**Kick-off: six-axis desk arm with parallel gripper**

A rental firm lends robot arms by the month to university labs and robot-learning teams. Its units are dragged about by hand, driven into tables and shipped weekly. It wants a light, force-controlled desk arm with six axes and a two-finger gripper. We plan 400 a year.

Needs:
- Hold and move 3 kg in the fingers at full stretch, up to eight hours a day, indoors at up to 30 °C.
- Reach at least 650 mm from the shoulder axis to the grip point.
- Turn every joint at 180°/s or more, and the base at least 100° to each side.
- Grip with 100 N a finger and open at least 50 mm.
- Return to a taught pose within 0.1 mm, approached from the same side.
- Weigh no more than 4.8 kg with gripper, so that one person can set it up.
- Fold into a space of 600 x 220 x 310 mm, the firm's transit case.
- Run from the labs' 48 V, 600 W supplies and their CAN bus.
- Bolt to bench tops with M6 slots 40 mm apart, or to plain tops with M8 bolts.
- Not fall freely when power is cut with the load raised.
- Have no cable outside that a sleeve or box can catch.
- Let the firm's technician change a damaged gripper in ten minutes with hex keys.

The works cost should stay under 4,000 euros, or the unit won't earn its price back in a year of lettings.

We turn, mill and assemble in house, and have electronics and test benches. Regular suppliers cover castings, forgings, sheet metal, mouldings, printed parts, extrusions, gears, springs, circuit boards and finishing.

**Design reasoning**

**What the shoulder has to hold**

The 3 kg at full stretch decides most of this arm, so I start with the lengths. The folded arm must fit 600 mm, yet reach 650. A straight, unfolded arm can't do that, so the forearm has to lie back over the upper arm. I could set the two links side by side, but then every load twists the elbow. I put the forearm on top, on a dog-leg. The wrist's half depth of 30 and the shoulder end's 29.7 need 59.7 between the centre lines. The step is 60.

With 264 mm from shoulder to elbow and 245 from elbow to wrist pitch, the stretched arm measures 264 + 252 (the diagonal of 245 and 60) + 74 + 165 = 755 mm to the grip point. So 650 is reached with the elbow still bent.

The load asks 3 x 9.81 x 0.755 = 22 N m of the shoulder. I estimate 4.2 kg of links beyond it, centred 0.41 m out, which adds 17. The shoulder must hold 39 N m continuously.

The wrist must therefore stay short. Yaw and roll motors in a row would push the load out by at least a motor's 56 mm diameter, or 1.6 N m more. I stand the yaw motor upright on a shelf and hang the roll motor beneath it, so that their axes cross.

**Seven actuators from one family**

Belts from motors in the turret would lighten the elbow. But an elbow actuator of about half a kilogram costs the shoulder only 0.5 x 9.81 x 0.264 = 1.3 N m, and belts need tensioning in a rental unit. Each joint gets its motor on its own axis.

Strain-wave gears would have less play. Seven of them would take too much of the 4,000 euros, so I choose planetary sets in a common 56 mm case, 46 to 65 long. Covers, boards, bearing plates and rotor bearings are then shared by all seven.

A shut, uncooled motor bears about 16 kPa of shear in its air gap for long. At 39 mm diameter and 14 long that gives 16,000 x π x 0.039² x 0.014 / 2 = 0.54 N m. Shoulder and elbow are rated 41 N m: through 105:1 at 91% they ask 0.43. A 40:1 set would ask more than 1 N m, so it can't serve here. At 216°/s the motor turns at 3,780 rpm.

The others follow:
- Elbow: the load is 14.5 N m at 491 mm; with the links I estimate 22, against 41.
- Pitch: 7 N m at 239 mm, about 9 with the wrist, against 15 through 40:1.
- Yaw: 4.9 N m at 165 mm, about 5.5 in all, against 6.3 through 24:1.
- Roll: 3 N m through 8:1, which holds the load 100 mm off the axis.
- Base: no weight to lift. Its rated 9 N m gives the load alone, 3 kg at 0.775 m, 5 rad/s²; the peak is 27.

The base does take the overturning moment, about 41 N m. It runs on a matched pair of crossed-roller bearings that carry 120 N m static, clamped by a ring nut. The other outputs have one crossed-roller bearing. Shoulder, elbow and pitch also have a ball bearing on the far side, so each link is held in a fork.

Gear play of 15 arcmin is 3.3 mm at full stretch. Each board therefore reads a magnet on the output as well as one on the rotor.

**Links that can be bought by the metre**

Castings need tooling for each link, and milling a hollow link from solid wastes most of the block. I use square 6061 tube, 40 x 2 in the upper arm and 30 x 2 in the forearm, sawn and reamed. Milled plates join the tubes to the actuators. Threaded spacers, 8 mm across, are pressed through both tube walls and stand 2.8 mm into the plates, so they set the distance and locate the plates too.

At the elbow two spacers, 19.9 mm apart across the diagonal, would each take 60 / 0.0199 = 3.0 kN at peak if friction gave nothing. On 8 x 2.2 mm of the plate that is 170 MPa, and on the tube's near wall about 210, both under 6061-T6's yield of 240. Whether the holes last under repeated load isn't shown, and has still to be calculated. The drive dog-leg passes all that torque, so its web is solid and its crank 14 thick. The turret's cheeks, the yoke's legs and the output flanges are 7075.

The long covers carry no joint torque. They are PC-ABS with 1.4 mm walls and 0.6° of draft. Both halves of the upper arm are one moulding, which gives 800 a year from one tool. The small yaw and elbow covers are printed in nylon powder, since their undercuts would need slides in the tools, which 400 a year don't repay.

**Fingers**

A screw drive would grip hard, but the motor current would say little about the force. I put a 20-tooth, module 0.8 pinion between two racks. At 1.6 N m and 8 mm radius it gives 200 N, so 100 a finger before friction. Holding 3 kg between two pads then needs a friction of 29.4 / 200 = 0.15, easy for rubber. Each finger runs on two guide blocks, with 23.2 between their centres, and travels 30 mm.

**Leads without a hollow shaft**

The rotors run on 8 mm bearings, so no plug passes through them. Four-core leads (48 V and CAN) chain the boards. They wind as ribbons beside every joint but the yaw, like clock springs: in the base ring, beside the three idler bearings and in front of the roll motor. The base's three turns take up about 330°, against 246 between its stops. At yaw one short round lead bows in the open.

**Power cut**

Spring brakes at the joints that lift would add mass and length where I have none to spare. Instead each board shorts its motor when the supply fails, and the joint sinks against that drag. The arm is folded onto two rubber pads before shutdown.

**Putting it together**

Actuators are built and addressed first. The shoulder's lead drops through the turntable and the empty base before the base actuator goes in. The upper arm follows, then the bench plate, since the cheeks' screws are reached from below. Dog-legs, forearm, wrist and gripper come after. Each plug goes in while its socket is open, and the next piece keeps it there. The gripper comes off by three radial screws, on a lead with an 85 mm loop, and is then unplugged.

**Check against the brief**

- Payload: to be tested. Every joint's holding torque is within its rating, but the shoulder has only 2 N m spare, and 42 N m is high for a 46 mm gear set. Before release its sum must be redone with the grip springs and the yaw lead's cup, and its gears' tooth life worked out.
- Eight hours at 30 °C: to be tested. The pitch's full 15 N m asks 0.40 N m of a motor for which the air gap gives 0.38; the load needs only 9.
- Reach: met, 755 mm.
- Speed: to be tested under load; the slowest joints are rated 216°/s.
- Base travel: met, 120° each way.
- Grip: opening met, 60 mm. The 100 N a finger is not yet sure, since 1.6 N m leaves nothing for friction in the racks and guides: that must be measured, and the board's current limit raised to cover it. The gears are rated 3.5 N m.
- Repeatability: to be tested. The base has no weight to keep its gears on one flank, so I expect trouble there first. The controller ends each move in a slow creep from the taught side, so that the bearings' drag holds the gears on one flank; a test must show whether that drag is enough.
- Mass: missed. My estimate is 5.4 kg, 13% over; metal links and seven geared motors account for it. Magnesium is a third lighter than aluminium but weaker, so 1.8 kg of parts, and 3 g more for each gram that this list adds, would have to change to it and be recalculated: will the firm pay for that, or take some 5.4 kg?
- Folded size: met, 539 x 196 x 275 mm.
- Supply and bus: met on power and bus, but not by the arm alone. The boards' limits add up to 13.9 A, so the host holds the sum to 12.5 A, which is 600 W. A box with a 54 V braking clamp, a 15 A fuse, the stop contactor, and the stop button and timer relay that open it goes out with each arm, and is plugged in between the supply and the arm's lead.
- Bench: met, M6 slots 40 apart and cross slots for M8.
- Power cut: missed at the fingers, to be tested at the joints. I estimate that the loaded shoulder sinks at 13°/s, and the other joints add to that. Nothing holds the arm up. Nor does the shorted grip motor hold the load: closing springs on the racks must, with 29.4 / (2 x 0.5) = 29 N a finger at a rubber friction of 0.5, and more for the jolt of braking. Their place has still to be worked out, since the opened racks come within 1 mm of the housing's ends. Neither these springs nor the yaw lead's cup is in the model below yet; its release waits for them, and for the firm's answer on the mass.
- Outside cables: missed. The yaw lead bows free. The supply's lead plugs in on top of the bench plate, where its angled plug would stand 10 mm proud, so a hood of printed nylon is screwed over it and lets the lead out along the plate. The ribbons across the yoke and under the roll motor are outside too, but sunk or bonded flat. The yaw lead must wind in a cup like the roll's, within the 35 mm of height that the case leaves.
- Gripper change: to be timed.
- Force control and knocks: to be tested. There is no torque sensor, so the gears' friction blurs the force that the motor current shows. The shoulder's gears bear 62 N m at peak and its motor alone gives 60, so the blow of a table or a drop in transit must be worked out first.
- Cost: not costed; parts and hours must be priced against the 4,000 euros before release. Planetary gears, the shared actuator parts, sawn tube and the single upper cover tool serve it.

The yaw would run 17° past its limits before its bracket met the shelf, so two lugs under the shelf stop it after 3°.

One more weak spot: shoulder and elbow have no hard stops, only the controller's limits, and the pitch has a stop only upward. Shoulder and elbow need stops that bear 60 N m and the blow of a moving arm, between parts that run 1 mm apart; the pitch needs a lower one for 27 N m and its own blow. The release waits for the missing stops too.

design.py (build123d, millimetres) builds the pieces and their assembly, and ends with product, the parts list, where each made piece names the folder of its shop programs. Part 1 of 4:

FILE: design.py
"""Six-axis desk arm with a parallel gripper. Folded, forward is -x and the robot's left is -y."""
import math
from functools import cache

from build123d import *


# ---------------------------------------------------------------- axes and pose
J2_X, J2_Z = -20, 118
UPPER, FORE, DOG, WRIST = 264, 245, 60, 74
LIFT, SLOPE, DIP = 45.5, 25.6, 18.5
STROKE = 30  # of each finger

# ---------------------------------------------------------------- fasteners and fits
# Screws that clamp metal are set with medium threadlocker. The liquid cracks plastics, so those through a cover have a dry nylon patch.
PITCH = {2: 0.4, 2.5: 0.45, 3: 0.5, 4: 0.7}
CLEAR = {2: 2.4, 2.5: 2.9, 3: 3.4, 4: 4.5}
CAP_HEAD = {2: 3.8, 2.5: 4.5, 3: 5.5, 4: 7}
SUNK, SINK_ROOM = 2.24, 8.2  # head of an ISO 10642 screw, in diameters; room beside a wall for the countersink of an M3
LEAD_IN, PLAY, BOND, RING_PRESS, TUBE_PLAY, PRINT_PLAY = 0.4, 0.04, 0.03, 0.01, 0.2, 0.3
SLEEVE_D, SLEEVE_TIGHT, SLEEVE_SLIP = 8, 7.98, 8.02  # threaded spacers that pin a tube to its plates and set the plates' distance
SLEEVE_PROUD, SLEEVE_FLOAT, SLEEVE_GRIP, SLEEVE_TAP, SLEEVE_HEAD = 3, 0.2, 2.5, 10, 8.2  # beyond the tube; room each way in a seat that doesn't locate; plate under a screw's head; thread; room for the head
DOWEL, DOWEL_TIGHT, DOWEL_SLIP, DOWEL_POSITION = 3, 2.98, 3.02, 0.015
WAFER_D, WAFER_H = 4, 0.6  # head of a low M2 screw
FOOT_PAD = (10, 3)
EDGE_BREAK = 0.4

# ---------------------------------------------------------------- actuator: z = 0 is its front face
ACT_D, ACT_SEAT, FRONT_R, BACK_R, OUT_R, CASE_DOWEL_R = 56, 56.15, 25, 19, 13.5, 24.5
SIZES = {"short": (8, 10, 0), "yaw": (10, 10, 0), "medium": (16, 10, 0), "long": (18, 14, 0), "paired": (16, 10, 11)}  # lengths of gear set and stator stack, and what a pair of output bearings adds
SEAL_D, SEAL_W, LIP_D, LIP = 42, 4, 36.4, 6
CROSS_BORE, CROSS_D, CROSS_W, CROSS_GRIP = 30, 41, 5, 0.02  # crossed roller bearing CRBT305A
PAIR_BORE, PAIR_W, PAIR_ABUT = 25, 8, 35.5  # crossed roller bearing RB2508UU, of the same outside diameter, and the bore of what bears on its outer ring
PAIR_SHOULDER, PAIR_DRAW = 2, 0.5  # the housing's shoulder behind the pair; what the carrier's screws can draw in, against 0.15 that the inner rings may be short
NUT_D, NUT_PITCH, NUT_SUNK, NUT_NOSE, NUT_SLOT = 42, 0.75, 0.4, 1.2, (3, 1.2)  # M42x0.75
GEAR_TOP = LIP + CROSS_W
RING_D, RING_PITCH_D, RING_PIN_Z, RING_PIN_R = 46, 39.6, 4, 21  # the ring gear is bonded, so that it doesn't swell the seats beside it; cross pins carry its torque
REDUCERS = {  # ratio: its size of actuator, its rated and peak N m, and its stages from the output: ratio, planets, face width
    8: ("short", 3.5, 8, [(8, 3, 5.2)]),
    24: ("yaw", 7, 16, [(4, 4, 3.4), (6, 3, 2)]),
    40: ("medium", 16, 30, [(5, 4, 7), (8, 3, 3.2)]),
    105: ("long", 42, 62, [(3, 6, 6), (5, 4, 3.8), (7, 3, 1.8)]),  # flank pressure 1270 MPa at 40 N m, root stress 400 MPa at 60
}
PLANET_PIN = 5  # bent with 120 MPa in the shoulder's last stage at 42 N m
CARRIER_TOP, CARRIER_END, CARRIER_SEAT, CARRIER_SCREW_R, DRIVE_PIN_R, DRIVE_PIN = 9.3, 13.5, 5.2, 6, 9, 4
OUT_D, OUT_PROUD, OUT_BACK, PILOT_D, PILOT_H, HOLLOW_D = 35, 1, CARRIER_TOP - 0.1, 20, 1.5, 16
DRIVE_PIN_HOLE = DRIVE_PIN - 0.01  # a light press on the bought carrier's pins, which carry the reversing torque without play; three screws clamp the joint
PILOT_FREE = 0.2  # where three pins centre a link or a carrier, its spigot only leads it on
WEB_D, WEB_T, SKIRT_BORE, HUB_D, HUB_L = 51, 1.4, 48.6, 19, 12.1
ROTOR_BEARING, ROTOR_SEATS, SHIM_T = (8, 16, 5), (0.6, 7.1), 0.5  # 688, and the depths of its two seats
JOURNAL_PLAY, SEAT_PLAY, WAVE_BORE, WAVE_H, WAVE_T, WAVE_FREE = 0.005, 0.02, 13, 0.8, 0.15, 1.5  # no ring is pressed; a wave washer preloads the pair
SUN_PIN, SUN_PILOT, SUN_PILOT_L, CUP_D, CUP_BORE, CUP_SEAT, STACK_AT, SHAFT_L = 4, 4.5, 3, 33, 30, 7, 5, 15.4
STATOR_D, STATOR_BORE, WINDING, MAGNET_D = 52, 40, 2.5, 39  # at the 16 kPa that a shut motor bears for long, the air gap gives 0.38 N m on the short stack and 0.54 on the long
COILS, COIL_R, COIL = 24, 22.1, (3.6, 4.8)
KEY_D, KEY_R, KEY_AT, KEY_L = 4.6, 24.5, 45, 15  # one round keyway clocks stator and end cover
# The output's magnet is read beside the axis, at STEM_R, clear of the back socket's legs: its field turns evenly there, at about 45 mT, and the rotor's 14-pole ring adds 0.4.
# At CODE_R the ring gives 50 mT and the output's magnet 4. Each sensor's angle corrects the other's, by a table that is stored when the actuator is flashed.
CODE_D, CODE_BORE, CODE_T, CODE_SEAT, CODE_R = 26, 20, 2, 0.5, 13.5
STEM_D, STEM_END, STEM_MAGNET, STEM_R = 2, 8.8, (6, 2), 4.2
BACK_D, BACK_PLAY, BACK_T, BACK_FLOOR = STATOR_D, 0.15, 5.5, 1.5
LAND_H, POST_D, HEAT_PAD_T, BACK_REACH = 5.1, 5, 0.5, 4.2  # the board stands on two posts, and an insulating pad fills the gap over each land; no mounting screw reaches further in than BACK_REACH
LAND_CORNERS = [(8, 13.5), (15.2, 8)]
SEAM_LINES, SEAM_LINE = (6, 11), (0.4, 0.3)  # round the roll actuator: from its back; width and depth
WINDOW_W, PORT_W, PORT_H, PORT_AT = 15.2, 8, 2.5, 3.5
BOARD_D, BOARD_T, BOARD_SCREW_R, BOARD_SCREW_AT = 49.5, 1.6, 21.5, 32
SIDE_SCREW_AT, SIDE_SCREW_Z, SIDE_SINK, SIDE_TAP = (57, 123, 237, 303), 3, 0.3, 5
SOCKET_W, SOCKET_T, SOCKET_L, NOSE_L, SIDE_SOCKET_X, PLUG_HOLE = 14.6, 5.2, 8.5, 5, 12.5, 16.4  # XT30 (2+2)
POWER_PINS, CAN_PIN, CAN_PITCH = (-4, 1), 5, 2  # along its width: the power pins 5 apart, and the CAN pair at the keyed end
POWER_LEG, CAN_LEG, SOCKET_TAB, SOCKET_LEG_L, SIDE_LEGS_Z, SOCKET_TABS = 1.5, 0.6, 0.8, 2.4, 1.75, (4.75, 5.5)  # through-hole legs; the angled socket also has two anchor tabs near its mouth
PLUG_L, STRAIGHT_L, END_PLUG_L, BOOT_W, BOOT_L, BOOT_R, DRUM_D, DRUM_L, DRUM_COLLAR = 5, 8, 6, 7, 5, 29.5, 10, 4.6, (PLUG_HOLE - 0.1, 4)
PHASE_PINS, PHASE_PIN, HEAT_PINS, HEAT_PIN, PIN_Y, PIN_PLAY = (-5.6, 0, 5.6), 1, (-2.8, 2.8), 0.6, 18.7, 0.3  # the stator's, for its phases and its thermistor
IDLER_BEARING, AXLE_FLANGE, AXLE_FLANGE_T, AXLE_PILOT, AXLE_SHOULDER = (20, 27, 4), 26, 1.5, 22, 4  # 6704
IDLER_SEAT, HUB_HOLE, NECK_HUB = IDLER_BEARING[1] + 0.02, 37, 32.5  # the idler's outer ring floats along its bore
RIBBON_T, THIN_RIBBON_T, LEAD_WAY = 1.5, 1.1, 5  # four-core ribbons, 4.8 and 3.8 wide

# ---------------------------------------------------------------- base and turret
PLATE_X, PLATE_Y, PLATE_T, PLATE_SKIN = 74, 196, 10, 2
SLOT_X, SLOT_Y, SLOT_L, CROSS_SLOT_Y, CROSS_SLOT_L = 20, 55, 30, 89, 52
CHANNEL_W, CHANNEL_L, CHANNEL_FLOOR, BRIDGE_Y, BRIDGE_PITCH, BRIDGE_W, BRIDGE_T = 15, 122, 3, 44, 21, 7, 2
BASE_D, FOOT_D, BASE_Z, RING_Z, RING_TOP, BASE_SCREW_R = 67, 68.5, 9, 65, 77, 30.8
J1_Z, TROUGH_Z, TROUGH_D, LID_Z, NOTCH_Z, DUCT_L, DUCT_W, DUCT_Y = 68, 71, 55, 76.2, 73.5, 6, 10.4, -27
HATCH_X, HATCH_Y = (DUCT_L + DUCT_W) / 2, -19.7  # the duct's mouth in the base ring's floor, which passes an angled plug
STOP_PIN, STOP_R, STOP_Z, BASE_SWING, OVERRUN = 4, 29.6, 75.3, 120, 3  # the hard stops lie OVERRUN degrees past the controller's limits
TABLE_Z, TABLE_TOP, TABLE_RIDGE, TABLE_X, TABLE_SEAT = 78, 84, 87.5, (-20, 18), 80.5
TABLE_WINDOW_Y, TABLE_WINDOW_W, TABLE_PADS, TABLE_PAD_TOP = -21.4, 8, [(12, -28), (12, 28)], 88.5
CHEEK_IN, CHEEK_OUT, CHEEK_R, CHEEK_COVER_T, CHEEK_COVER_SEAT = 36, 43, 17.5, 4.5, 1.8
CHEEK_SCREWS, CHEEK_TAP, CHEEK_DOWELS = (-9.4, 7.8), 8.2, (-16.5, 14.5)
CHEEK_COVER_SCREWS = [(16, -2.5), (-2.5, -17), (6.5, -27), (32, -24)]

# ---------------------------------------------------------------- links: x along the link, y up, z out to the side
WALL, DRAFT, INSIDE_R = 1.4, 0.6, 0.7
SHUT_OFF = 3  # the lean of the vents' sides and of the windows' edges in the covers' rims, where the mould's halves shut
UPPER_END = (35, 29.7, 28.2, 33.8, 0.5, 0.8, 0.3)  # half width, half depth, half side flat, half top flat, corner radius outside and inside, and how much shorter the flats are inside
UPPER_WAIST = (30, 23, 13, 22, 3, 1.6, 0)
UPPER_FLARE, DRUM_OPEN = (33, 65), 8.5
ANCHOR_D, ANCHOR_BAR, UPPER_ANCHOR = 11, 2.6, 77.5
STRIP_L, STRIP_W, STRIP_T, STRIP_SCREW = 97, 14, 0.4, 112
VENT_X, VENT_L, VENT_W, VENT_Y, VENT_DEEP = 85, 21.8, 1.2, (15, 17.7, 20.4), 3  # length and width at that depth under the waist's bevel
RIM_SCREW_R, RIM_SCREW_AT, RIM_HOLE = 25.4, (135, 225), 2.9  # the holes let the cover grow with heat
UPPER_TUBE, UPPER_TUBE_WALL, UPPER_TUBE_X, TUBE_HOLES_X, TUBE_HOLE = 40, 2, 34, (96, 132, 168), 24
UPPER_PLATE_R, UPPER_PLATE_OUT, UPPER_PAD_OUT, UPPER_STEP, UPPER_PAD_END = 27.8, 33.2, 26.5, 35, 72
UPPER_BOLTS, UPPER_SLEEVE = [(x, y) for x in (41, 66) for y in (-9, 9)], UPPER_TUBE + 2 * SLEEVE_PROUD

FORE_END, FORE_WAIST = (30, 30, 28.5, 28.8, 0.5, 0.8, 0.3), (22.5, 23, 13, 13.5, 3, 1.6, 0)
SEAM, FORE_FLARE = 32, (38, 63)  # behind the wrist axis
DOG_OUT, DOG_KNEE, DOG_CREASE, DOG_TOP = 46, 32, (73, 33), 17
DOG_OUTLINE = [(-21.5, -26), (14.5, -26), (32.5, 1.5), (-14, 70), (-30, 83), (-82.5, 83)]
DOG_CORNER, DOG_BEVEL = 8, 4
DOG_IN, DOG_PLATE_OUT, DOG_BLOCK_OUT, DOG_PAD_OUT, DOG_CLEAR = 36, 41, 35, 26, 31.5
DOG_STEP_IN, DOG_DRIVE_LAP, DOG_HEEL_X, DOG_HEEL_R = 21, 40, -6, 5
RAMP_X, RAMP_RISE = -84, 0.6
FORE_ANCHORS, FORE_SCREWS, DOG_SCREW = [(-165, 60), (-32.5, 59.5)], (-178.5, -78), (-23.5, 49.5)
FORE_TUBE, FORE_TUBE_WALL, FORE_TUBE_X, FORE_HOLES_X, FORE_HOLE = 30, 2, (-211, -36), (-95, -120, -145), 18
DOG_BOLTS, FORE_SLEEVE = [(x, DOG + y) for x in (-56, -43) for y in (-7.5, 7.5)], FORE_TUBE + 2 * SLEEVE_PROUD
WRIST_R, WRIST_IN, WRIST_OUT, WRIST_PAD = 30, 23, 30, ((44.5, 18, 26.5), (55.5, 14, 22))
WRIST_BOLTS = [(x, y) for x in (39.5, 50) for y in (-8.5, 8.5)]

# ---------------------------------------------------------------- wrist: heights above the roll axis
LEG_IN, LEG_OUT, LEG_COVER_T, LEG_R, LEG_HUB_R, LEG_FRONT = 33, 40, 2, 16.5, 18, -37
LEG_SCREWS, LEG_COVER_SCREWS = [(-32.4, 31.5), (-32.4, 39.3)], [(-4, 18), (-29, 7.5), (-16.5, -3)]
LEG_DOWELS, LEG_DOWEL_L, LEG_PLAY = [(-33, 21), (-33, 45.5)], 12, 0.15  # the dowels alone place a leg and pass its torque: 950 N each at the pitch's peak
PITCH_SWING, YAW_SWING = 80, 85
BEAM_CHANNEL, BEAM_CHANNEL_W, BEAM_CHANNEL_DEEP = [(35, 35), (8, 43)], 5, 1.5  # sinks the ribbon into the beam's back
WEB_Z, WEB_X = 17.5, -34.5  # the web that closes the fork below its beam
SHELF_Z, SHELF_TOP, BEAM_Z, BEAM_X, APRON_Z, APRON_X, J5_Z = 38, 53, 28, -28, 31, -22.5, 42
YAW_R, RIDGE_X, RIDGE_W, FLANK_Z, CAP_Z, CAP_TOP, CAP_FLAT_R, CAP_RIM_Z = 30.5, 37.5, 12, 75, 86, 97, 27, 89
BRACKET_Z, BRACKET_TOP, BRACKET_X, BRACKET_BACK, BRACKET_FOOT = 31.5, 37, 26, 32, -28
J6_X, SPACER_T, SPACER_FLOOR, SPACER_BORE, ROLL_SWING, TAB_H = -20, 8, 2.3, 53.6, 115, 3
BUSH_X, BUSH_D, BUSH_BORE, BUSH_Z = -32, 7, 2.6, 37
REST_OUTLINE, REST_W, REST_SCREW_Y = [(21, -28.2), (21, -35), (33, -38.5), (39, -33.5), (36, -28.5), (32, -23), (32, -28), (26, -28), (26, -28.2)], 22, 7

# ---------------------------------------------------------------- gripper: z forward from its motor's front face
GRIP_X, NECK_D, SPIGOT_D, NECK_L, TOOL_L, TOOL_FLOOR, TOOL_BORE, TOOL_LID, LUG_R, LUG_ANGLE = -90, 48, 46, 14.5, 20, 9.5, 38, (5.8, 7.3), 28, 100
TOOL_SLOT, TOOL_SLOT_W = (-8, 4), 7.6  # passes the lead's angled plug, but not the drum of the other
COLLAR_D, COLLAR_FLOOR, COLLAR_SINK, COLLAR_LIP, COLLAR_SCREW_Z = 58, 2.5, 0.4, 1, 17.6
COLLAR_SCREW_AT = (30, 165, 270)  # unevenly spaced: the gripper goes on one way only
BOX_X, BOX_Y, BOX_Z, BOX_TOP, BOX_FLOOR, BOX_WALL, FLARE_D = 104, 49, 7, 22.5, 10, 1.2, 63
DATUM_L, DATUM_H = 88, 1  # the edges that the rails, and the racks on their blocks, are screwed against
RAIL_Y, RAIL_X, RAIL_W, RAIL_H, RAIL_SCREWS = 13.5, (-34.7, 50.3), 7, 4.8, [-29.7 + 15 * k for k in range(6)]  # MGN7
BLOCK_X, BLOCK_L, BLOCK_W, BLOCK_H, BLOCK_HOLES = (-14.4, 8.8), 22.5, 17, 8, (8, 12)  # MGN7C, two to a finger
MODULE, TEETH, FACE, BACKLASH, PINION_BORE, RACK_GAPS = 0.8, 20, 5, 0.06, 8, range(-14, 3)
RACK_Z = BOX_FLOOR + BLOCK_H
PINION_Z = RACK_Z + 0.6  # its teeth pass over the guide blocks
JAW_Z, JAW_T, JAW_X, JAW_Y, JAW_SCREWS = RACK_Z + FACE, 4, 20, 20, [(4.5, RAIL_Y), (16.5, RAIL_Y)]
FINGER_Z, FINGER_TIP, FINGER_ROOT, FINGER_END, PAD_T, PAD_L = 31, 99, (16, 14.5), (5.5, 5.5), 1, 48
TONGUE_X, TONGUE_Y, TONGUE_TOP, FINGER_SCREW_Z = (3.5, 10), 8, 44, 39
FINGER_FACE, WINDOW_Z, STRUT = PAD_T + 0.05, (50, 85), 1.6

UP = (Align.CENTER, Align.CENTER, Align.MIN)
DOWN = (Align.CENTER, Align.CENTER, Align.MAX)
CUT = Mode.SUBTRACT


def polar(r, angles):
    return [(r * math.cos(math.radians(a)), r * math.sin(math.radians(a))) for a in angles]


def length(size):
    return 28 + sum(SIZES[size])


def two_windows(size):
    """Whether it has a side socket's window at both sides."""
    return size in ("short", "yaw", "paired")


def front_holes(size):
    return polar(FRONT_R, range(30 * two_windows(size), 360, 60))


CASE_DOWELS = {"short": polar(CASE_DOWEL_R, (0, 180)), "long": polar(CASE_DOWEL_R, (90, 270))}
RING_PINS_AT = {"short": [135], "yaw": [135], "medium": [-20, 20], "long": [-20, 20], "paired": [-20, 20]}
OUT_HOLES, OUT_DOWELS = polar(OUT_R, range(30, 360, 60)), polar(OUT_R, (0, 120, 240))  # shoulder and elbow take three dowels, the others the first
OUT_DOWEL, KEY = OUT_DOWELS[:1], polar(KEY_R, [KEY_AT])
STATOR_PINS = {PHASE_PIN: [(x, PIN_Y) for x in PHASE_PINS], HEAT_PIN: [(x, PIN_Y) for x in HEAT_PINS]}
SOCKET_LEGS = {POWER_LEG: [(0, y) for y in POWER_PINS], CAN_LEG: [(i * CAN_PITCH / 2, CAN_PIN) for i in (-1, 1)]}
SIDE_SOCKET_LEGS = SOCKET_LEGS | {SOCKET_TAB: [(SOCKET_TABS[0], j * SOCKET_TABS[1]) for j in (-1, 1)]}
SOCKET_HOLES = {side: {d: [(i * (at + u), j * v) for u, v in points] for d, points in legs.items()} for side, legs, at, i, j in (
    ("back", SOCKET_LEGS, 0, 1, -1), ("+x", SIDE_SOCKET_LEGS, SIDE_SOCKET_X + SIDE_LEGS_Z, 1, -1), ("-x", SIDE_SOCKET_LEGS, SIDE_SOCKET_X + SIDE_LEGS_Z, -1, 1))}
BACK_HOLES = polar(BACK_R, range(45, 360, 90))
CARRIER_SCREWS, DRIVE_PINS = polar(CARRIER_SCREW_R, (0, 120, 240)), polar(DRIVE_PIN_R, (60, 180, 300))
BOARD_SCREWS = polar(BOARD_SCREW_R, (BOARD_SCREW_AT, BOARD_SCREW_AT + 180))
BASE_SCREWS = polar(BASE_SCREW_R, [22.5 + 45 * k for k in range(8)])
BOX_SCREWS = polar(FRONT_R, (30, 150, 210, 330))
BLOCK_SCREWS = [(i * BLOCK_HOLES[0] / 2, RAIL_Y + j * BLOCK_HOLES[1] / 2) for i, j in ((-1, 1), (1, 1), (1, -1), (-1, -1))]
RACK_SCREWS = [(at + x, y) for at, count in zip(BLOCK_X, (2, 3)) for x, y in BLOCK_SCREWS[:count]]
LONG_HALF, MEDIUM_HALF = length("long") / 2, length("medium") / 2


# ================================================================ features that many pieces share
def level(z):
    return Plane.XY.offset(z)


def under(z, points):
    """Places on a face that looks down."""
    return [Pos(x, y, z) * Rot(180, 0, 0) for x, y in points]


def over(z, points):
    """Places on a face that looks up."""
    return [Pos(x, y, z) for x, y in points]


def around(r, z, angles):
    """Places on a cylinder, looking outward."""
    return [Rot(0, 0, a) * Pos(r, 0, z) * Rot(0, 90, 0) for a in angles]


def holes(places, d, depth):
    with Locations(*places):
        Cylinder(d / 2, depth, align=DOWN, mode=CUT)


def tapped(places, d, depth):
    """A blind thread, with its core hole three pitches deeper."""
    holes(places, d, depth)
    holes(places, d - PITCH[d], depth + 3 * PITCH[d])


def reamed(places, d, depth):
    """A blind fit, with its drilled hole a little deeper."""
    holes(places, d, depth)
    holes(places, round(d - 0.2, 1), depth + 0.6)


def countersunk(places, d, depth, sink=0):
    holes(places, CLEAR[d], depth)
    with Locations(*places):
        Cone(CLEAR[d] / 2, SUNK * d / 2 + sink, (SUNK * d - CLEAR[d]) / 2 + sink, align=DOWN, mode=CUT)


def counterbored(places, d, sink, depth):
    holes(places, CLEAR[d], depth)
    holes(places, CAP_HEAD[d] + 0.5, sink)


def seat(place, d, depth):
    """A bore with a lead-in."""
    holes([place], d, depth)
    with Locations(place):
        Cone(d / 2, d / 2 + LEAD_IN, LEAD_IN, align=DOWN, mode=CUT)


def disc(d, z0, z1, mode=Mode.ADD):
    with Locations((0, 0, z0)):
        Cylinder(d / 2, z1 - z0, align=UP, mode=mode)


def block(x0, x1, y0, y1, z0, z1, mode=Mode.ADD):
    with Locations((x0, y0, z0)):
        Box(x1 - x0, y1 - y0, z1 - z0, align=Align.MIN, mode=mode)


def groove(a, b, width, z0, z1):
    """A round-ended slot from a to b."""
    with BuildSketch(level(z0)) as slot:
        SlotCenterPoint(((a[0] + b[0]) / 2, (a[1] + b[1]) / 2), b, width)
    extrude(slot.sketch, z1 - z0, mode=CUT)


def pocket(x0, x1, y0, y1, z0, z1, radius):
    with BuildSketch(level(z0)) as plan:
        with Locations(((x0 + x1) / 2, (y0 + y1) / 2)):
            RectangleRounded(abs(x1 - x0), abs(y1 - y0), radius)
    extrude(plan.sketch, z1 - z0, mode=CUT)


def round_corners(sketch, points, radius):
    fillet([v for v in sketch.vertices() if any(math.dist((v.X, v.Y), p) < 0.3 for p in points)], radius)


def turned(outline):
    """Revolves (diameter, z) points about z."""
    with BuildSketch(Plane.XZ) as half:
        Polygon(*[(d / 2, z) for d, z in outline], align=None)
    revolve(half.sketch, Axis.Z)


def output_pilot(z, way, depth, dowels=OUT_DOWEL):
    """On the face at z that an output flange meets: the spigot, which points along way, and the holes for the dowels."""
    d = PILOT_D - (PILOT_FREE if len(dowels) > 1 else PLAY)
    turned([(0, z), (d, z), (d, z + way * (PILOT_H - LEAD_IN)), (d - 2 * LEAD_IN, z + way * PILOT_H), (0, z + way * PILOT_H)])
    reamed((over if way > 0 else under)(z, dowels), DOWEL_SLIP, depth)


def idler_seat(z, out, lead, way):
    """A boss from z, bored through: the idler bearing floats in it, and beyond the bearing the lead winds, and leaves by a tangent toward the point lead."""
    disc(IDLER_BEARING[1] + 5, z, out)
    seat(under(z, [(0, 0)])[0], IDLER_SEAT, out - z)
    groove(tangent(lead, (IDLER_BEARING[1] - LEAD_WAY) / 2 - 0.2, way), lead, LEAD_WAY, z + IDLER_BEARING[2] + 0.1, out)


def tangent(point, r, way):
    """Where a line from the point touches the circle r about the origin."""
    a = math.atan2(point[1], point[0]) + way * math.acos(r / math.hypot(*point))
    return r * math.cos(a), r * math.sin(a)


def paddle(r, points, throat=0):
    """A round end about the origin, joined by tangents to corners that run anticlockwise; throat rounds the first."""
    with BuildSketch() as sketch:
        Circle(r)
        Polygon((0, 0), tangent(points[0], r, -1), *points, tangent(points[-1], r, 1), align=None)
        if throat:
            round_corners(sketch, points[:1], throat)
    return sketch.sketch


def inset(points, by):
    """An anticlockwise outline, drawn in all round."""
    out = []
    for a, b, c in zip(points[-1:] + points[:-1], points, points[1:] + points[:1]):
        n, m = (Vector(p[1] - q[1], q[0] - p[0]).normalized() for p, q in ((a, b), (b, c)))
        out.append(tuple(Vector(b) + (n + m) * (by / (1 + n.dot(m))))[:2])
    return out


# ================================================================ actuator
def housing_bore(size, thread):
    (gears, _, second), end = SIZES[size], -length(size)
    top = -GEAR_TOP - second
    web, c = top - gears, LEAD_IN
    tight, ring_top = CROSS_D - CROSS_GRIP, top - PAIR_SHOULDER * bool(second)
    steps = [(STATOR_D, end, web - STACK_AT), (WEB_D, web - STACK_AT, web), (RING_D + BOND, web, ring_top)]
    rear = [p for d, z0, z1 in steps for p in (((d + 2 * c, z0), (d, z0 + c), (d, z1)) if d != WEB_D else ((d, z0), (d, z1)))]
    if second:  # the pair goes in from the front, through the nut's thread
        return rear + [(PAIR_ABUT, ring_top), (PAIR_ABUT, top), (tight, top), (tight, -LIP - 0.3), (NUT_D - NUT_PITCH, -LIP), (thread, -LIP), (thread, (thread - NUT_D) / 2 - c), (NUT_D + 2 * c, 0)]
    return rear + [(tight + 2 * c, top), (tight, top + c), (tight, -LIP), (LIP_D, -LIP), (LIP_D, -SEAL_W), (SEAL_D, -SEAL_W), (SEAL_D, -c), (SEAL_D + 2 * c, 0)]


def housing_outline(size, thread=NUT_D):
    return housing_bore(size, thread) + [(ACT_D - 2 * LEAD_IN, 0), (ACT_D, -LEAD_IN), (ACT_D, LEAD_IN - length(size)), (ACT_D - 2 * LEAD_IN, -length(size))]


def ring_pins(size, r=ACT_D / 2):
    second = SIZES[size][2]
    return around(r, -GEAR_TOP - second - PAIR_SHOULDER * bool(second) - RING_PIN_Z, RING_PINS_AT[size])


def side_screws(z, r=ACT_D / 2):
    """Places of the end cover's screws, where z is the actuator's back."""
    return around(r, z + SIDE_SCREW_Z, SIDE_SCREW_AT)


def make_housing(size):
    end = -length(size)
    with BuildPart() as part:
        turned(housing_outline(size))
        tapped(over(0, front_holes(size)), 3, 6.5)
        if size in CASE_DOWELS:
            reamed(over(0, CASE_DOWELS[size]), DOWEL_TIGHT, 5)
        holes(ring_pins(size), DOWEL_TIGHT, 6)
        block(-ACT_D * two_windows(size), ACT_D, -WINDOW_W / 2, WINDOW_W / 2, end, end + BACK_T, CUT)  # for the side plugs
        holes(under(end, KEY), KEY_D, KEY_L)
        countersunk(side_screws(end), 2, 3, SIDE_SINK)
        if size == "short":
            with BuildSketch(Plane.XZ.offset(ACT_D / 2 - 4)):  # for the programming clip
                with Locations((0, end + PORT_AT)):
                    SlotOverall(PORT_W, PORT_H)
            extrude(amount=5, mode=CUT)
    return part.part


def make_short_housing():
    return make_housing("short")


def make_roll_housing():
    (width, depth), blank = SEAM_LINE, make_housing("short")
    with BuildPart() as part:
        add(blank)
        with BuildSketch(Plane.XZ):
            with Locations([(ACT_D / 2, z - length("short")) for z in SEAM_LINES]):
                Rectangle(2 * depth, width, align=(Align.CENTER, Align.MIN))
        revolve(axis=Axis.Z, mode=CUT)
    return part.part


def make_yaw_housing():
    return make_housing("yaw")


def make_medium_housing():
    return make_housing("medium")


def make_long_housing():
    return make_housing("long")


def make_paired_housing():
    """The base's actuator takes the whole arm's overturning moment, on a matched pair of output bearings: 120 N m static, against 41 with the rated load and 61 at the shoulder's peak."""
    blank = make_housing("paired")
    with BuildPart() as part:
        add(blank)
        disc(NUT_RELIEF, -LIP, NUT_NOSE - LIP, CUT)
    return part.part


NUT_RELIEF, NUT_NOSE_D = NUT_D + 0.3, CROSS_D - 0.4
NUT_OUTLINE = [(PAIR_ABUT, -LIP), (NUT_NOSE_D, -LIP), (NUT_NOSE_D, NUT_NOSE - LIP - 0.7), (NUT_D, NUT_NOSE - LIP), (NUT_D, -NUT_SUNK - LEAD_IN), (NUT_D - 2 * LEAD_IN, -NUT_SUNK), (PAIR_ABUT, -NUT_SUNK)]


def make_bearing_nut():
    """Clamps the pair's split outer rings against the housing's shoulder: 8 kN at 50 N m, with threadlocker, against the 3.7 kN that part them at the shoulder's peak."""
    width, depth = NUT_SLOT
    with BuildPart() as part:
        turned(NUT_OUTLINE)
        with BuildSketch(level(-NUT_SUNK)):  # for the four-pin key
            Rectangle(2 * NUT_D, width)
            Rectangle(width, 2 * NUT_D)
        extrude(amount=-depth, mode=CUT)
    return part.part


def output_back(second):
    return PAIR_DRAW - CARRIER_TOP - second if second else -OUT_BACK


def output_outline(second):
    """Its spigot runs through the single bearing and takes the carrier's pilot; in the pair of bearings the two stand end to end."""
    c, back = LEAD_IN, output_back(second)
    front = [(0, OUT_PROUD - 2), (PILOT_D, OUT_PROUD - 2), (PILOT_D, OUT_PROUD - c), (PILOT_D + 2 * c, OUT_PROUD), (OUT_D - 2 * c, OUT_PROUD), (OUT_D, OUT_PROUD - c)]
    if second:
        return front + [(OUT_D, 2 * c - LIP), (OUT_D - 2 * c, c - LIP), (CROSS_BORE, c - LIP), (CROSS_BORE, -LIP), (PAIR_BORE, -LIP), (PAIR_BORE, back + c), (PAIR_BORE - 2 * c, back), (0, back)]
    end, bore = 0.1 - GEAR_TOP, PAIR_BORE + PILOT_FREE
    return front + [(OUT_D, c - LIP), (OUT_D - 2 * c, -LIP), (CROSS_BORE, -LIP), (CROSS_BORE, end + c), (CROSS_BORE - 2 * c, end), (bore + 2 * c, end), (bore, end + c), (bore, back), (0, back)]


def make_output_flange(second=0):
    with BuildPart() as part:
        turned(output_outline(second))
        holes(over(OUT_PROUD, OUT_HOLES), 3, 5.3)
        holes(over(OUT_PROUD, OUT_HOLES), 2.5, 6.1)
        reamed(over(OUT_PROUD, OUT_DOWEL if second else OUT_DOWELS), DOWEL_TIGHT, 4.5)
        counterbored(over(OUT_PROUD - 2, CARRIER_SCREWS), 3, OUT_PROUD - 2 + CARRIER_SEAT + second, 9 + second)
        reamed(under(output_back(second), DRIVE_PINS), DRIVE_PIN_HOLE, 4.2)
    return part.part


def make_paired_output_flange():
    return make_output_flange(SIZES["paired"][2])


def bearing_plate_outline():
    d, w, c, tight, skirt = ROTOR_BEARING[1] + SEAT_PLAY, ROTOR_BEARING[2], LEAD_IN, WEB_D + 0.03, 0.05 - STACK_AT
    return [(d + 2 * c, 0), (tight - 2 * c, 0), (tight, -c), (tight, skirt), (HUB_D, skirt), (HUB_D, -HUB_L), (d + 2 * c, -HUB_L), (d, c - HUB_L),
            (d, WAVE_H - ROTOR_SEATS[1]), (WAVE_BORE, WAVE_H - ROTOR_SEATS[1]), (WAVE_BORE, -ROTOR_SEATS[0] - w), (d, -ROTOR_SEATS[0] - w), (d, -c)]


def make_bearing_plate():
    """Its skirt is shut in between the housing's shoulder and the stator's yoke. The front bearing is bonded against the hub's rib; the rear one floats, on the wave washer."""
    with BuildPart() as part:
        turned(bearing_plate_outline())
        with BuildSketch(level(-WEB_T)):
            Circle(SKIRT_BORE / 2)
            Circle(HUB_D / 2, mode=CUT)
        extrude(amount=-STACK_AT, mode=CUT)
    return part.part


CUP_FLOOR, INNER_SPACER_L = HUB_L + SHIM_T, round(ROTOR_SEATS[1] - ROTOR_SEATS[0] - ROTOR_BEARING[2], 1)
JOURNAL_D, JOURNAL_END, SUN_ROOM = ROTOR_BEARING[0] - JOURNAL_PLAY, CUP_FLOOR - 0.2, SUN_PILOT - 0.2


def rotor_shaft_outline(d=JOURNAL_D):
    tight, collar, c = CUP_SEAT + 0.03, ROTOR_BEARING[0] + 2, 0.2
    return [(SUN_PILOT + 2 * c, 0), (collar, 0), (collar, -ROTOR_SEATS[0]), (d, -ROTOR_SEATS[0]), (d, c - JOURNAL_END), (d - 2 * c, -JOURNAL_END), (tight, -JOURNAL_END),
            (tight, c - SHAFT_L), (tight - 2 * c, -SHAFT_L), (SUN_PIN, -SHAFT_L), (SUN_PIN, -CUP_FLOOR - 0.05), (SUN_ROOM, -CUP_FLOOR), (SUN_ROOM, -SUN_PILOT_L), (SUN_PILOT, -SUN_PILOT_L), (SUN_PILOT, -c)]


def make_rotor_shaft():
    """The inner rings slide on its ground journal, and the cup clamps them with their spacer. The sun grips only beyond the journal, under the cup."""
    with BuildPart() as part:
        turned(rotor_shaft_outline())
    return part.part


def rotor_cup_outline(stack):
    end, d, pilot, c = -STACK_AT - stack - CODE_SEAT, CUP_D - PLAY, CODE_BORE - PLAY, LEAD_IN
    return [(CUP_BORE, 1 - STACK_AT), (CUP_D + 2, 1 - STACK_AT), (CUP_D + 2, -STACK_AT), (d, -STACK_AT), (d, end + c), (d - 2 * c, end), (pilot, end), (pilot, end - 0.6),
            (CODE_BORE - 1.6, end - 0.6), (CODE_BORE - 1.6, -SHAFT_L), (CUP_SEAT, -SHAFT_L), (CUP_SEAT, -CUP_FLOOR), (CUP_BORE, -CUP_FLOOR)]


def make_rotor_cup(stack=SIZES["short"][1]):
    """A light hub for the motor's magnet ring, which has its own back iron."""
    with BuildPart() as part:
        turned(rotor_cup_outline(stack))
    return part.part


def make_long_rotor_cup():
    return make_rotor_cup(SIZES["long"][1])


def back_lands():
    """Four lands that cool the board and carry the threads."""
    with BuildSketch() as sketch:
        for i in (-1, 1):
            for j in (-1, 1):
                Polygon(*[(i * x, j * y) for x, y in ((28, 8), *LAND_CORNERS[::-1], (8, 28), (28, 28))][::i * j][::-1], align=None)
        fillet(sketch.vertices(), 2)
        Circle((BACK_D - BACK_PLAY) / 2, mode=Mode.INTERSECT)
    return sketch.sketch


def make_end_cover():
    """z = 0 is the actuator's back."""
    with BuildPart() as part:
        disc(BACK_D - BACK_PLAY, 0, BACK_FLOOR)
        extrude(back_lands(), LAND_H, dir=(0, 0, 1))
        with Locations(*over(0, KEY)):
            Cylinder(KEY_D / 2 - 0.06, LAND_H, align=UP)
        with Locations(*over(0, BOARD_SCREWS)):
            Cylinder(POST_D / 2, BACK_T, align=UP)
        pocket(-SOCKET_T / 2 - 0.6, SOCKET_T / 2 + 0.6, -PLUG_HOLE / 2, PLUG_HOLE / 2, 0, BACK_FLOOR, 1.8)  # the sockets stand in these three openings
        for i in (-1, 1):
            pocket(i * (SIDE_SOCKET_X - 1.5), i * ACT_D, -WINDOW_W / 2, WINDOW_W / 2, 0, BACK_FLOOR, 1.8)
        holes(over(BACK_T, BACK_HOLES), 3, BACK_T)
        holes(over(BACK_T, BOARD_SCREWS), 2, BACK_T)
        tapped(side_screws(0, BACK_D / 2), 2, SIDE_TAP)
    return part.part


HEAT_PAD_STEP = BOARD_SCREWS[0][1] + POST_D / 2 + 0.5
HEAT_PAD_OUTLINE = [*LAND_CORNERS, (LAND_CORNERS[1][0], HEAT_PAD_STEP), (19.5, HEAT_PAD_STEP), (15, 19.3), (LAND_CORNERS[0][0], 23)]


def make_heat_pad():
    """Soft, insulating silicone, squeezed by a fifth between a land and the board; it covers the land's screw hole."""
    with BuildPart() as part:
        with BuildSketch():
            Polygon(*HEAT_PAD_OUTLINE, align=None)
        extrude(amount=HEAT_PAD_T)
    return part.part


def make_driver_board():
    with BuildPart() as part:
        disc(BOARD_D, 0, BOARD_T)
        holes(over(BOARD_T, BOARD_SCREWS), 2.2, BOARD_T)
        for pins in (STATOR_PINS, *SOCKET_HOLES.values()):
            for d, points in pins.items():
                holes(over(BOARD_T, points), d + PIN_PLAY, BOARD_T)
    return part.part


def axle_outline():
    bore, c = IDLER_BEARING[0] + RING_PRESS / 2, LEAD_IN
    end = AXLE_SHOULDER + IDLER_BEARING[2]
    return [(PLUG_HOLE, 0), (AXLE_FLANGE, 0), (AXLE_FLANGE, AXLE_FLANGE_T), (AXLE_PILOT + 0.03, AXLE_FLANGE_T), (AXLE_PILOT + 0.03, AXLE_SHOULDER - 0.3), (AXLE_PILOT - 0.57, AXLE_SHOULDER),
            (bore, AXLE_SHOULDER), (bore, end - c), (bore - 2 * c, end), (PLUG_HOLE + 2 * c, end), (PLUG_HOLE, end - c)]


def make_idler_axle():
    with BuildPart() as part:
        turned(axle_outline())
    return part.part


# ================================================================ base and turret
def make_bench_plate():
    with BuildPart() as part:
        with BuildSketch():
            RectangleRounded(PLATE_X, PLATE_Y, 4)
        extrude(amount=PLATE_T)
        chamfer(part.edges().group_by(Axis.Z)[-1], 0.8)
        chamfer(part.edges().group_by(Axis.Z)[0], EDGE_BREAK)
        for j in (-1, 1):
            groove((-CROSS_SLOT_L / 2, j * CROSS_SLOT_Y), (CROSS_SLOT_L / 2, j * CROSS_SLOT_Y), 9, 0, PLATE_T)  # for M8
            for i in (-1, 1):
                ends = [(i * SLOT_X, j * (SLOT_Y + k * SLOT_L / 2)) for k in (-1, 1)]
                groove(*ends, 6.6, 0, PLATE_T)  # for M6
                groove(*ends, 10.5, PLATE_T / 2, PLATE_T)
        groove((0, (CHANNEL_W - CHANNEL_L) / 2), (0, (CHANNEL_L - CHANNEL_W) / 2), CHANNEL_W, CHANNEL_FLOOR, PLATE_T)
        chamfer([e for mouth in part.faces().sort_by(Axis.Z)[-1].inner_wires() for e in mouth.edges()], EDGE_BREAK)
        holes(over(PLATE_T, [(x, j * BRIDGE_Y) for x, _ in BRIDGE_SCREWS for j in (-1, 1)]), 2.5, PLATE_T)
        disc(FOOT_D + PLAY, BASE_Z, PLATE_T, CUT)
        disc(ACT_D + 0.6, 0, PLATE_T, CUT)
        holes(under(0, BASE_SCREWS), CLEAR[2.5], BASE_Z)
        for x, y in BASE_SCREWS:
            groove((0.8 * x, 0.8 * y), (x, y), 5, 0, 3)
        for j in (-1, 1):  # lightened from below
            far, deep = j * (CROSS_SLOT_Y - 6), PLATE_T - PLATE_SKIN
            pocket(-13, 13, j * (CHANNEL_L / 2 + 1.8), far, 0, deep, 3.4)
            for i in (-1, 1):
                pocket(i * (SLOT_X + 7), i * (PLATE_X / 2 - 2), j * 27, far, 0, deep, 3.4)
    return part.part


BRIDGE_SCREWS = [(i * BRIDGE_PITCH / 2, 0) for i in (-1, 1)]


def make_cable_bridge():
    with BuildPart() as part:
        with BuildSketch():
            SlotCenterToCenter(BRIDGE_PITCH, BRIDGE_W)
        extrude(amount=BRIDGE_T)
        countersunk(over(BRIDGE_T, BRIDGE_SCREWS), 2.5, BRIDGE_T)
    return part.part


HOOD_Y, HOOD_H, HOOD_FOOT, HOOD_CROWN, HOOD_ROOM, HOOD_WALL = (3.3, 12.5, 28), (12, 7.5), 13, 8.5, 7.7, 1.2  # front, knee and end, and the heights at knee and end; half widths outside, below and above, and inside


def make_inlet_hood():
    """A bridge with a hood over the supply's angled plug, which stands 10 above the plate; the lead leaves by the mouth at its end."""
    (front, knee, end), (high, low), w = HOOD_Y, HOOD_H, HOOD_WALL
    with BuildPart() as part:
        with BuildSketch(Plane.YZ.offset(-HOOD_FOOT)):
            Polygon((front, 0), (end, 0), (end, low), (knee, high), (front, high), align=None)
        extrude(amount=2 * HOOD_FOOT)
        with BuildSketch(Plane.XZ):  # its sides lean in
            Polygon((-HOOD_FOOT, 0), (HOOD_FOOT, 0), (HOOD_CROWN, high), (-HOOD_CROWN, high), align=None)
        extrude(amount=-end - 1, mode=Mode.INTERSECT)
        with BuildSketch():
            with Locations((0, 1)):
                RectangleRounded(BRIDGE_PITCH + BRIDGE_W, BRIDGE_W + 2, 3.4)
        extrude(amount=BRIDGE_T)
        with BuildSketch(Plane.YZ.offset(-HOOD_ROOM)):
            Polygon((front + w, 0), (end - w, 0), (end - w, low - w), (knee, high - w), (front + w, high - w), align=None)
        extrude(amount=2 * HOOD_ROOM, mode=CUT)
        block(-HOOD_ROOM, HOOD_ROOM, BRIDGE_W / 2, 5, 0, 1.2, CUT)  # for the inlet's rib
        block(-3.5, 3.5, end - 2, end + 1, 0, 6, CUT)
        countersunk(over(BRIDGE_T, BRIDGE_SCREWS), 2.5, BRIDGE_T)
    return part.part


BASE_BORE, BASE_RECESS, BASE_LAND = ACT_SEAT, 64.4, 8
BASE_OUTLINE = [(BASE_BORE, BASE_Z + LEAD_IN), (BASE_BORE + 2 * LEAD_IN, BASE_Z), (FOOT_D - 2 * LEAD_IN, BASE_Z), (FOOT_D, BASE_Z + LEAD_IN), (FOOT_D, BASE_Z + 3), (BASE_D, BASE_Z + 4.5), (BASE_D, RING_Z - LEAD_IN), (BASE_D - 2 * LEAD_IN, RING_Z),
                (BASE_BORE + 2 * LEAD_IN, RING_Z), (BASE_BORE, RING_Z - LEAD_IN)]


def duct(z0, z1):
    """The lead's way up beside the first actuator."""
    groove((-DUCT_L / 2, DUCT_Y), (DUCT_L / 2, DUCT_Y), DUCT_W, z0, z1)


def make_base_housing():
    with BuildPart() as part:
        turned(BASE_OUTLINE)
        disc(BASE_RECESS, BASE_Z + BASE_LAND, RING_Z - BASE_LAND, CUT)
        duct(BASE_Z, BASE_Z + BASE_LAND)
        duct(RING_Z - BASE_LAND, RING_Z)
        tapped(over(RING_Z, BASE_SCREWS) + under(BASE_Z, BASE_SCREWS), 2.5, 5.5)
    return part.part


RING_OUTLINE = [(OUT_D + 1, J1_Z), (ACT_SEAT, J1_Z), (ACT_SEAT, RING_Z + LEAD_IN), (ACT_SEAT + 2 * LEAD_IN, RING_Z), (BASE_D - 2 * LEAD_IN, RING_Z), (BASE_D, RING_Z + LEAD_IN),
                (BASE_D, RING_TOP - LEAD_IN), (BASE_D - 2 * LEAD_IN, RING_TOP), (TROUGH_D, RING_TOP), (TROUGH_D, TROUGH_Z), (NECK_HUB + 1, TROUGH_Z), (NECK_HUB + 1, J1_Z + 1.5), (OUT_D + 1, J1_Z + 1.5)]
J1_SCREWS = [(y, -x) for x, y in front_holes("paired")]  # the base's actuator stands with its windows to left and right


def make_base_ring():
    swing = BASE_SWING + OVERRUN
    with BuildPart() as part:
        turned(RING_OUTLINE)
        duct(RING_Z, LID_Z)
        pocket(-HATCH_X, HATCH_X, DUCT_Y - 2.3, HATCH_Y, RING_Z, TROUGH_Z, 2.3)
        holes(over(RING_TOP, J1_SCREWS), SINK_ROOM, RING_TOP - TROUGH_Z)
        countersunk(over(TROUGH_Z, J1_SCREWS), 3, TROUGH_Z - J1_Z)
        holes(over(RING_TOP, BASE_SCREWS), CLEAR[2.5], RING_TOP - RING_Z)
        for x, y in BASE_SCREWS:
            groove((x, y), (1.15 * x, 1.15 * y), 5, NOTCH_Z, RING_TOP)
        with BuildSketch(level(STOP_Z - 0.2)):  # the stop pin's track
            SlotArc(CenterArc((0, 0), STOP_R, 90 - swing, 2 * swing, mode=Mode.PRIVATE), STOP_PIN + 0.8)
        extrude(amount=RING_TOP - STOP_Z + 0.2, mode=CUT)
    return part.part


CHEEK_MID = (CHEEK_IN + CHEEK_OUT) / 2
CHEEK_FOOT = TABLE_TOP - J2_Z
CHEEK_CORNERS = [(TABLE_X[0] - J2_X, CHEEK_FOOT + 7), (TABLE_X[0] - J2_X, CHEEK_FOOT), (TABLE_X[1] - J2_X, CHEEK_FOOT), (TABLE_X[1] - J2_X, CHEEK_FOOT + 9)]
CHEEK_DUCT_X = sum(CHEEK_SCREWS) / 2
TABLE_DOWELS = [(x, j * CHEEK_MID) for x in CHEEK_DOWELS for j in (-1, 1)]
TABLE_WINDOW = [(-7, TABLE_WINDOW_Y), (4.5, TABLE_WINDOW_Y)]

def make_turntable():
    """A bar that is deepened between the cheeks against twisting, on a hub with the lid of the lead's trough."""
    face = J1_Z + OUT_PROUD
    with BuildPart() as part:
        with BuildSketch(level(TABLE_Z)):
            with Locations((sum(TABLE_X) / 2, 0)):
                RectangleRounded(TABLE_X[1] - TABLE_X[0], 2 * CHEEK_OUT, 1)
        extrude(amount=TABLE_TOP - TABLE_Z)
        block(*TABLE_X, 0.2 - CHEEK_IN, CHEEK_IN - 0.2, TABLE_TOP, TABLE_RIDGE)
        disc(TROUGH_D - 0.6, LID_Z, TABLE_Z)
        disc(NECK_HUB, face, LID_Z)
        output_pilot(face, -1, 4.5)
        counterbored(over(TABLE_RIDGE, OUT_HOLES), 3, TABLE_RIDGE - TABLE_SEAT, TABLE_RIDGE - face)
        disc(HOLLOW_D, face + 2, TABLE_RIDGE, CUT)
        for j in (-1, 1):
            holes(over(TABLE_TOP, [(x, j * CHEEK_MID) for x in CHEEK_SCREWS]), CLEAR[4], TABLE_TOP - TABLE_Z)
            for x in CHEEK_SCREWS:
                groove((x, j * CHEEK_MID), (x, j * (CHEEK_MID + 5)), 7.5, TABLE_Z, TABLE_Z + 3)
        reamed(over(TABLE_TOP, TABLE_DOWELS), DOWEL_TIGHT, 4)
        reamed(under(TABLE_Z, [(0, STOP_R)]), STOP_PIN - 0.02, STOP_Z + 10 - TABLE_Z)
        holes(over(TABLE_RIDGE, TABLE_PADS), FOOT_PAD[0] + 0.4, TABLE_RIDGE - TABLE_PAD_TOP + FOOT_PAD[1])
        groove(*TABLE_WINDOW, TABLE_WINDOW_W, LID_Z, TABLE_RIDGE)  # the lead's angled plug passes here
        groove((CHEEK_DUCT_X, TABLE_WINDOW_Y - 1), (CHEEK_DUCT_X, -37), TABLE_WINDOW_W, TABLE_SEAT, TABLE_RIDGE)
    return part.part


def cheek_feet(z, places=CHEEK_SCREWS):
    return [Pos(x - J2_X, CHEEK_FOOT, z) * Rot(90, 0, 0) for x in places]


def cheek():
    with BuildPart() as part:
        extrude(Pos(0, 0, CHEEK_IN) * paddle(CHEEK_R, CHEEK_CORNERS, 6), CHEEK_OUT - CHEEK_IN)
        tapped(cheek_feet(CHEEK_MID), 4, CHEEK_TAP)
        holes(cheek_feet(CHEEK_MID, CHEEK_DOWELS), DOWEL_SLIP, 5)
    return part.part


def make_drive_cheek():
    face, blank = LONG_HALF + OUT_PROUD, cheek()
    with BuildPart() as part:
        add(blank)
        chamfer([e for e in part.edges().group_by(Axis.Z)[-1] if e.center().Y > CHEEK_FOOT + 1], 0.6)
        disc(OUT_D, face, CHEEK_IN)
        output_pilot(face, -1, 4.5, OUT_DOWELS)
        disc(HOLLOW_D, face - PILOT_H, CHEEK_OUT - 2.5, CUT)
        countersunk(over(CHEEK_OUT, OUT_HOLES), 3, CHEEK_OUT - face)
        mirror(about=Plane.XY, mode=Mode.REPLACE)
    return part.part


CHEEK_DUCT = (CHEEK_DUCT_X - J2_X, CHEEK_FOOT + 11)


def make_idler_cheek():
    blank = cheek()
    with BuildPart() as part:
        add(blank)
        idler_seat(LONG_HALF + AXLE_SHOULDER, CHEEK_OUT, CHEEK_DUCT, -1)
        groove(CHEEK_DUCT, (CHEEK_DUCT[0], CHEEK_FOOT), 8, CHEEK_IN, CHEEK_OUT)
        tapped(over(CHEEK_OUT, CHEEK_COVER_SCREWS), 2, 4.2)
    return part.part


def make_cheek_cover():
    top = CHEEK_OUT + CHEEK_COVER_T
    with BuildPart() as part:
        extrude(Pos(0, 0, CHEEK_OUT) * paddle(CHEEK_R - 1.5, [(1.5, CHEEK_FOOT + 7), (1.5, CHEEK_FOOT), (36.5, CHEEK_FOOT), (36.5, CHEEK_FOOT + 8.5)], 7.5), CHEEK_COVER_T)
        chamfer(part.edges().group_by(Axis.Z)[-1], 1.5)
        groove((14, -16.5), (CHEEK_DUCT[0] + 2, CHEEK_FOOT + 9), 14, CHEEK_OUT, top - 1.2)  # lightens it; it stays flat over the plug, which it keeps in
        counterbored(over(top, CHEEK_COVER_SCREWS), 2, CHEEK_COVER_T - CHEEK_COVER_SEAT, CHEEK_COVER_T)
    return part.part


# ================================================================ moulded covers
LEAN, SHUT_LEAN = math.tan(math.radians(DRAFT)), math.tan(math.radians(SHUT_OFF))


def section(x, mid, size, wall):
    """Half of a link's eight-sided section; with a wall, the room inside it."""
    w, h, flat, top, r, inside_r, ease = size
    low, r, flat, top = (1, inside_r, flat - ease, top - ease) if wall else (0, r, flat, top)
    corners = inset([(h + 9 * LEAN, -9), (h - top * LEAN, top), (flat, w), (-flat, w), (top * LEAN - h, top), (-h - 9 * LEAN, -9)], wall)
    foot = h - wall * math.hypot(1, LEAN) + low * LEAN
    with BuildSketch(Plane.YZ.offset(x)) as sketch:
        Polygon((mid + foot, -low), *[(mid + y, z) for y, z in corners[1:5]], (mid - foot, -low), align=None)
        fillet([v for v in sketch.vertices() if v.Y > 1], r)
    return sketch.sketch


def flare(span, mid, a, b, wall):
    """Sections that blend from size a to size b."""
    return [section(span[0] + t * (span[1] - span[0]), mid, [p + (q - p) * t * t * (3 - 2 * t) for p, q in zip(a, b)], wall) for t in (k / 6 for k in range(7))]


def facets(planes, wall=0.0):
    """The convex body behind (point, outward direction) planes, drawn in by wall."""
    with BuildPart() as part:
        block(-130, 60, -50, 110, -8, 60)
        for point, way in planes:
            way = Vector(way).normalized()
            split(bisect_by=Plane(Vector(point) - way * wall, z_dir=way), keep=Keep.BOTTOM)
        split(bisect_by=level(-1 if wall else 0), keep=Keep.TOP)
    return part.part


def drafted(outline, z0, z1, angle=1.0):
    """An outline at z0 carried to z1, where it has drawn in by the draft."""
    return Solid.make_loft([Wire.make_polygon([(x, y, z) for x, y in inset(outline, by)]) for z, by in ((z0, 0), (z1, abs(z1 - z0) * math.tan(math.radians(angle))))], ruled=True)


def peg(point, d, z0, z1, angle=1.0):
    """A cone that is d across at z0 and widens by the draft toward z1."""
    return Solid.make_cone(d / 2, d / 2 + abs(z1 - z0) * math.tan(math.radians(angle)), abs(z1 - z0), Plane((*point, z0), z_dir=(0, 0, z1 - z0)))


def anchor(point, z):
    """Two half-round windows with a bar between them, for a cable tie."""
    return (peg(point, ANCHOR_D, z - 5, z + 4) - Solid.make_box(20, ANCHOR_BAR, 20, Plane((point[0] - 10, point[1] - ANCHOR_BAR / 2, z - 10)))).solids()


def screw_well(point, z, top):
    """A well for an M2 cap screw that seats on z: its boss, and its hollows."""
    with BuildPart() as well:
        add(peg(point, 4.8, z + WALL, top + 9))
        fillet(well.edges().sort_by(Axis.Z)[0], INSIDE_R / 2)
    return peg(point, 7.2, z, top), [well.solid(), peg(point, CLEAR[2], z - 0.5, z + 2)]


def rounded(body, by):
    """A convex body, grown all round, which rounds its edges; it ends just under z = 0."""
    with BuildPart() as part:
        add(body)
        offset(amount=by, kind=Kind.ARC)
        split(bisect_by=level(-1), keep=Keep.TOP)
    return part.part


def cored(room, bosses):
    """A cover's room less its bosses, whose roots are rounded."""
    with BuildPart() as part:
        add(room)
        for boss in bosses:
            add(boss, mode=CUT)
            fillet(part.edges(Select.NEW), INSIDE_R)
    return part.part


@cache
def upper_body(wall):
    with BuildPart() as part:
        for span in (UPPER_FLARE, [UPPER - x for x in UPPER_FLARE]):
            loft(flare(span, 0, UPPER_END, UPPER_WAIST, wall))
        extrude(section(UPPER_FLARE[1], 0, UPPER_WAIST, wall), UPPER - 2 * UPPER_FLARE[1], dir=(1, 0, 0))
        for x, way in ((0, 1), (UPPER, -1)):
            end = section(x, 0, UPPER_END, wall)
            extrude(end, UPPER_FLARE[0], dir=(way, 0, 0))
            revolve(split(end, Plane.XZ, Keep.BOTTOM, mode=Mode.PRIVATE), Axis((x, 0, 0), (0, 0, way)), 180)
    return part.part


RIM_SCREWS = polar(RIM_SCREW_R, RIM_SCREW_AT)


@cache
def upper_cover_features():
    """The room inside it, what is cut from the rim, and what is sunk from outside."""
    side, waist, rim = UPPER_END[0], UPPER_WAIST[0], LONG_HALF + 0.2
    notches = [drafted([(x0, -40), (x1, -40), (x1, 40), (x0, 40)], -1, rim, SHUT_OFF) for x0, x1 in ((-40, DRUM_OPEN), (UPPER - DRUM_OPEN, UPPER + 40))]
    bosses, pads, outside = [], [], [drafted([(UPPER / 2 + i * STRIP_L / 2, j * STRIP_W / 2) for i, j in ((-1, -1), (1, -1), (1, 1), (-1, 1))], waist - STRIP_T, waist + 1, -2)]
    for at in (lambda x, y=0: (x, y), lambda x, y=0: (UPPER - x, y)):
        boss, hollows = screw_well(at(STRIP_SCREW), UPPER_TUBE / 2, waist - 1)
        bosses.append(boss)
        outside += [*hollows, *anchor(at(UPPER_ANCHOR), waist), peg(at(0), HUB_HOLE, side - 2, side + 1)]
        for x, y in RIM_SCREWS:
            pads.append(peg(at(x, y), WAFER_D + 0.9, UPPER_PLATE_OUT, side - 1))
            outside += [peg(at(x, y), RIM_HOLE, side - 3, side), peg(at(x, y), WAFER_D + 0.8, side - WAFER_H, side + 0.5)]
    _, depth, flat, top, *_ = UPPER_WAIST
    for y in (*VENT_Y, *(-y for y in VENT_Y)):
        bevel_z = waist - (abs(y) - flat) * (waist - top) / (depth - flat)
        outside.append(drafted([(VENT_X + i * VENT_L / 2, y + j * VENT_W / 2) for i, j in ((-1, -1), (1, -1), (1, 1), (-1, 1))], bevel_z - VENT_DEEP, waist + 1, -SHUT_OFF))
    return cored(upper_body(WALL), bosses) - pads, notches, outside


def make_upper_cover():
    skin, (room, notches, outside) = upper_body(0), upper_cover_features()
    with BuildPart() as part:
        add(skin)
        add([room, *notches], mode=CUT)
        add(outside, mode=CUT)
    return part.part


def make_name_strip():
    with BuildPart() as part:
        with BuildSketch():
            RectangleRounded(STRIP_L - 0.4, STRIP_W - 0.4, 1)
        extrude(amount=STRIP_T)
    return part.part


def wall_plane(a, b):
    """The drafted wall along an edge of an anticlockwise outline."""
    return (*a, 0), Vector(b[1] - a[1], a[0] - b[0]).normalized() + Vector(0, 0, LEAN)


def bevel(a, b, size):
    """The plane that breaks the edge between two others."""
    (p, n), (q, m) = ((Vector(p), Vector(n).normalized()) for p, n in (a, b))
    return p + (m - n * n.dot(m)) * ((q - p).dot(m) / (1 - n.dot(m) ** 2)) - (n + m).normalized() * size, n + m


DOG_WALLS = [wall_plane(a, b) for a, b in zip(DOG_OUTLINE, DOG_OUTLINE[1:] + DOG_OUTLINE[:1])]
FORE_TOP = DOG + FORE_WAIST[1]
DOG_FACES = [((0, 0, DOG_OUT), (0, 0, 1)), ((0, DOG_KNEE, DOG_OUT), (0, DOG_OUT - DOG_CREASE[1], DOG_CREASE[0] - DOG_KNEE)), ((0, *DOG_CREASE), (0, DOG_CREASE[1] - DOG_TOP, FORE_TOP - DOG_CREASE[0]))]
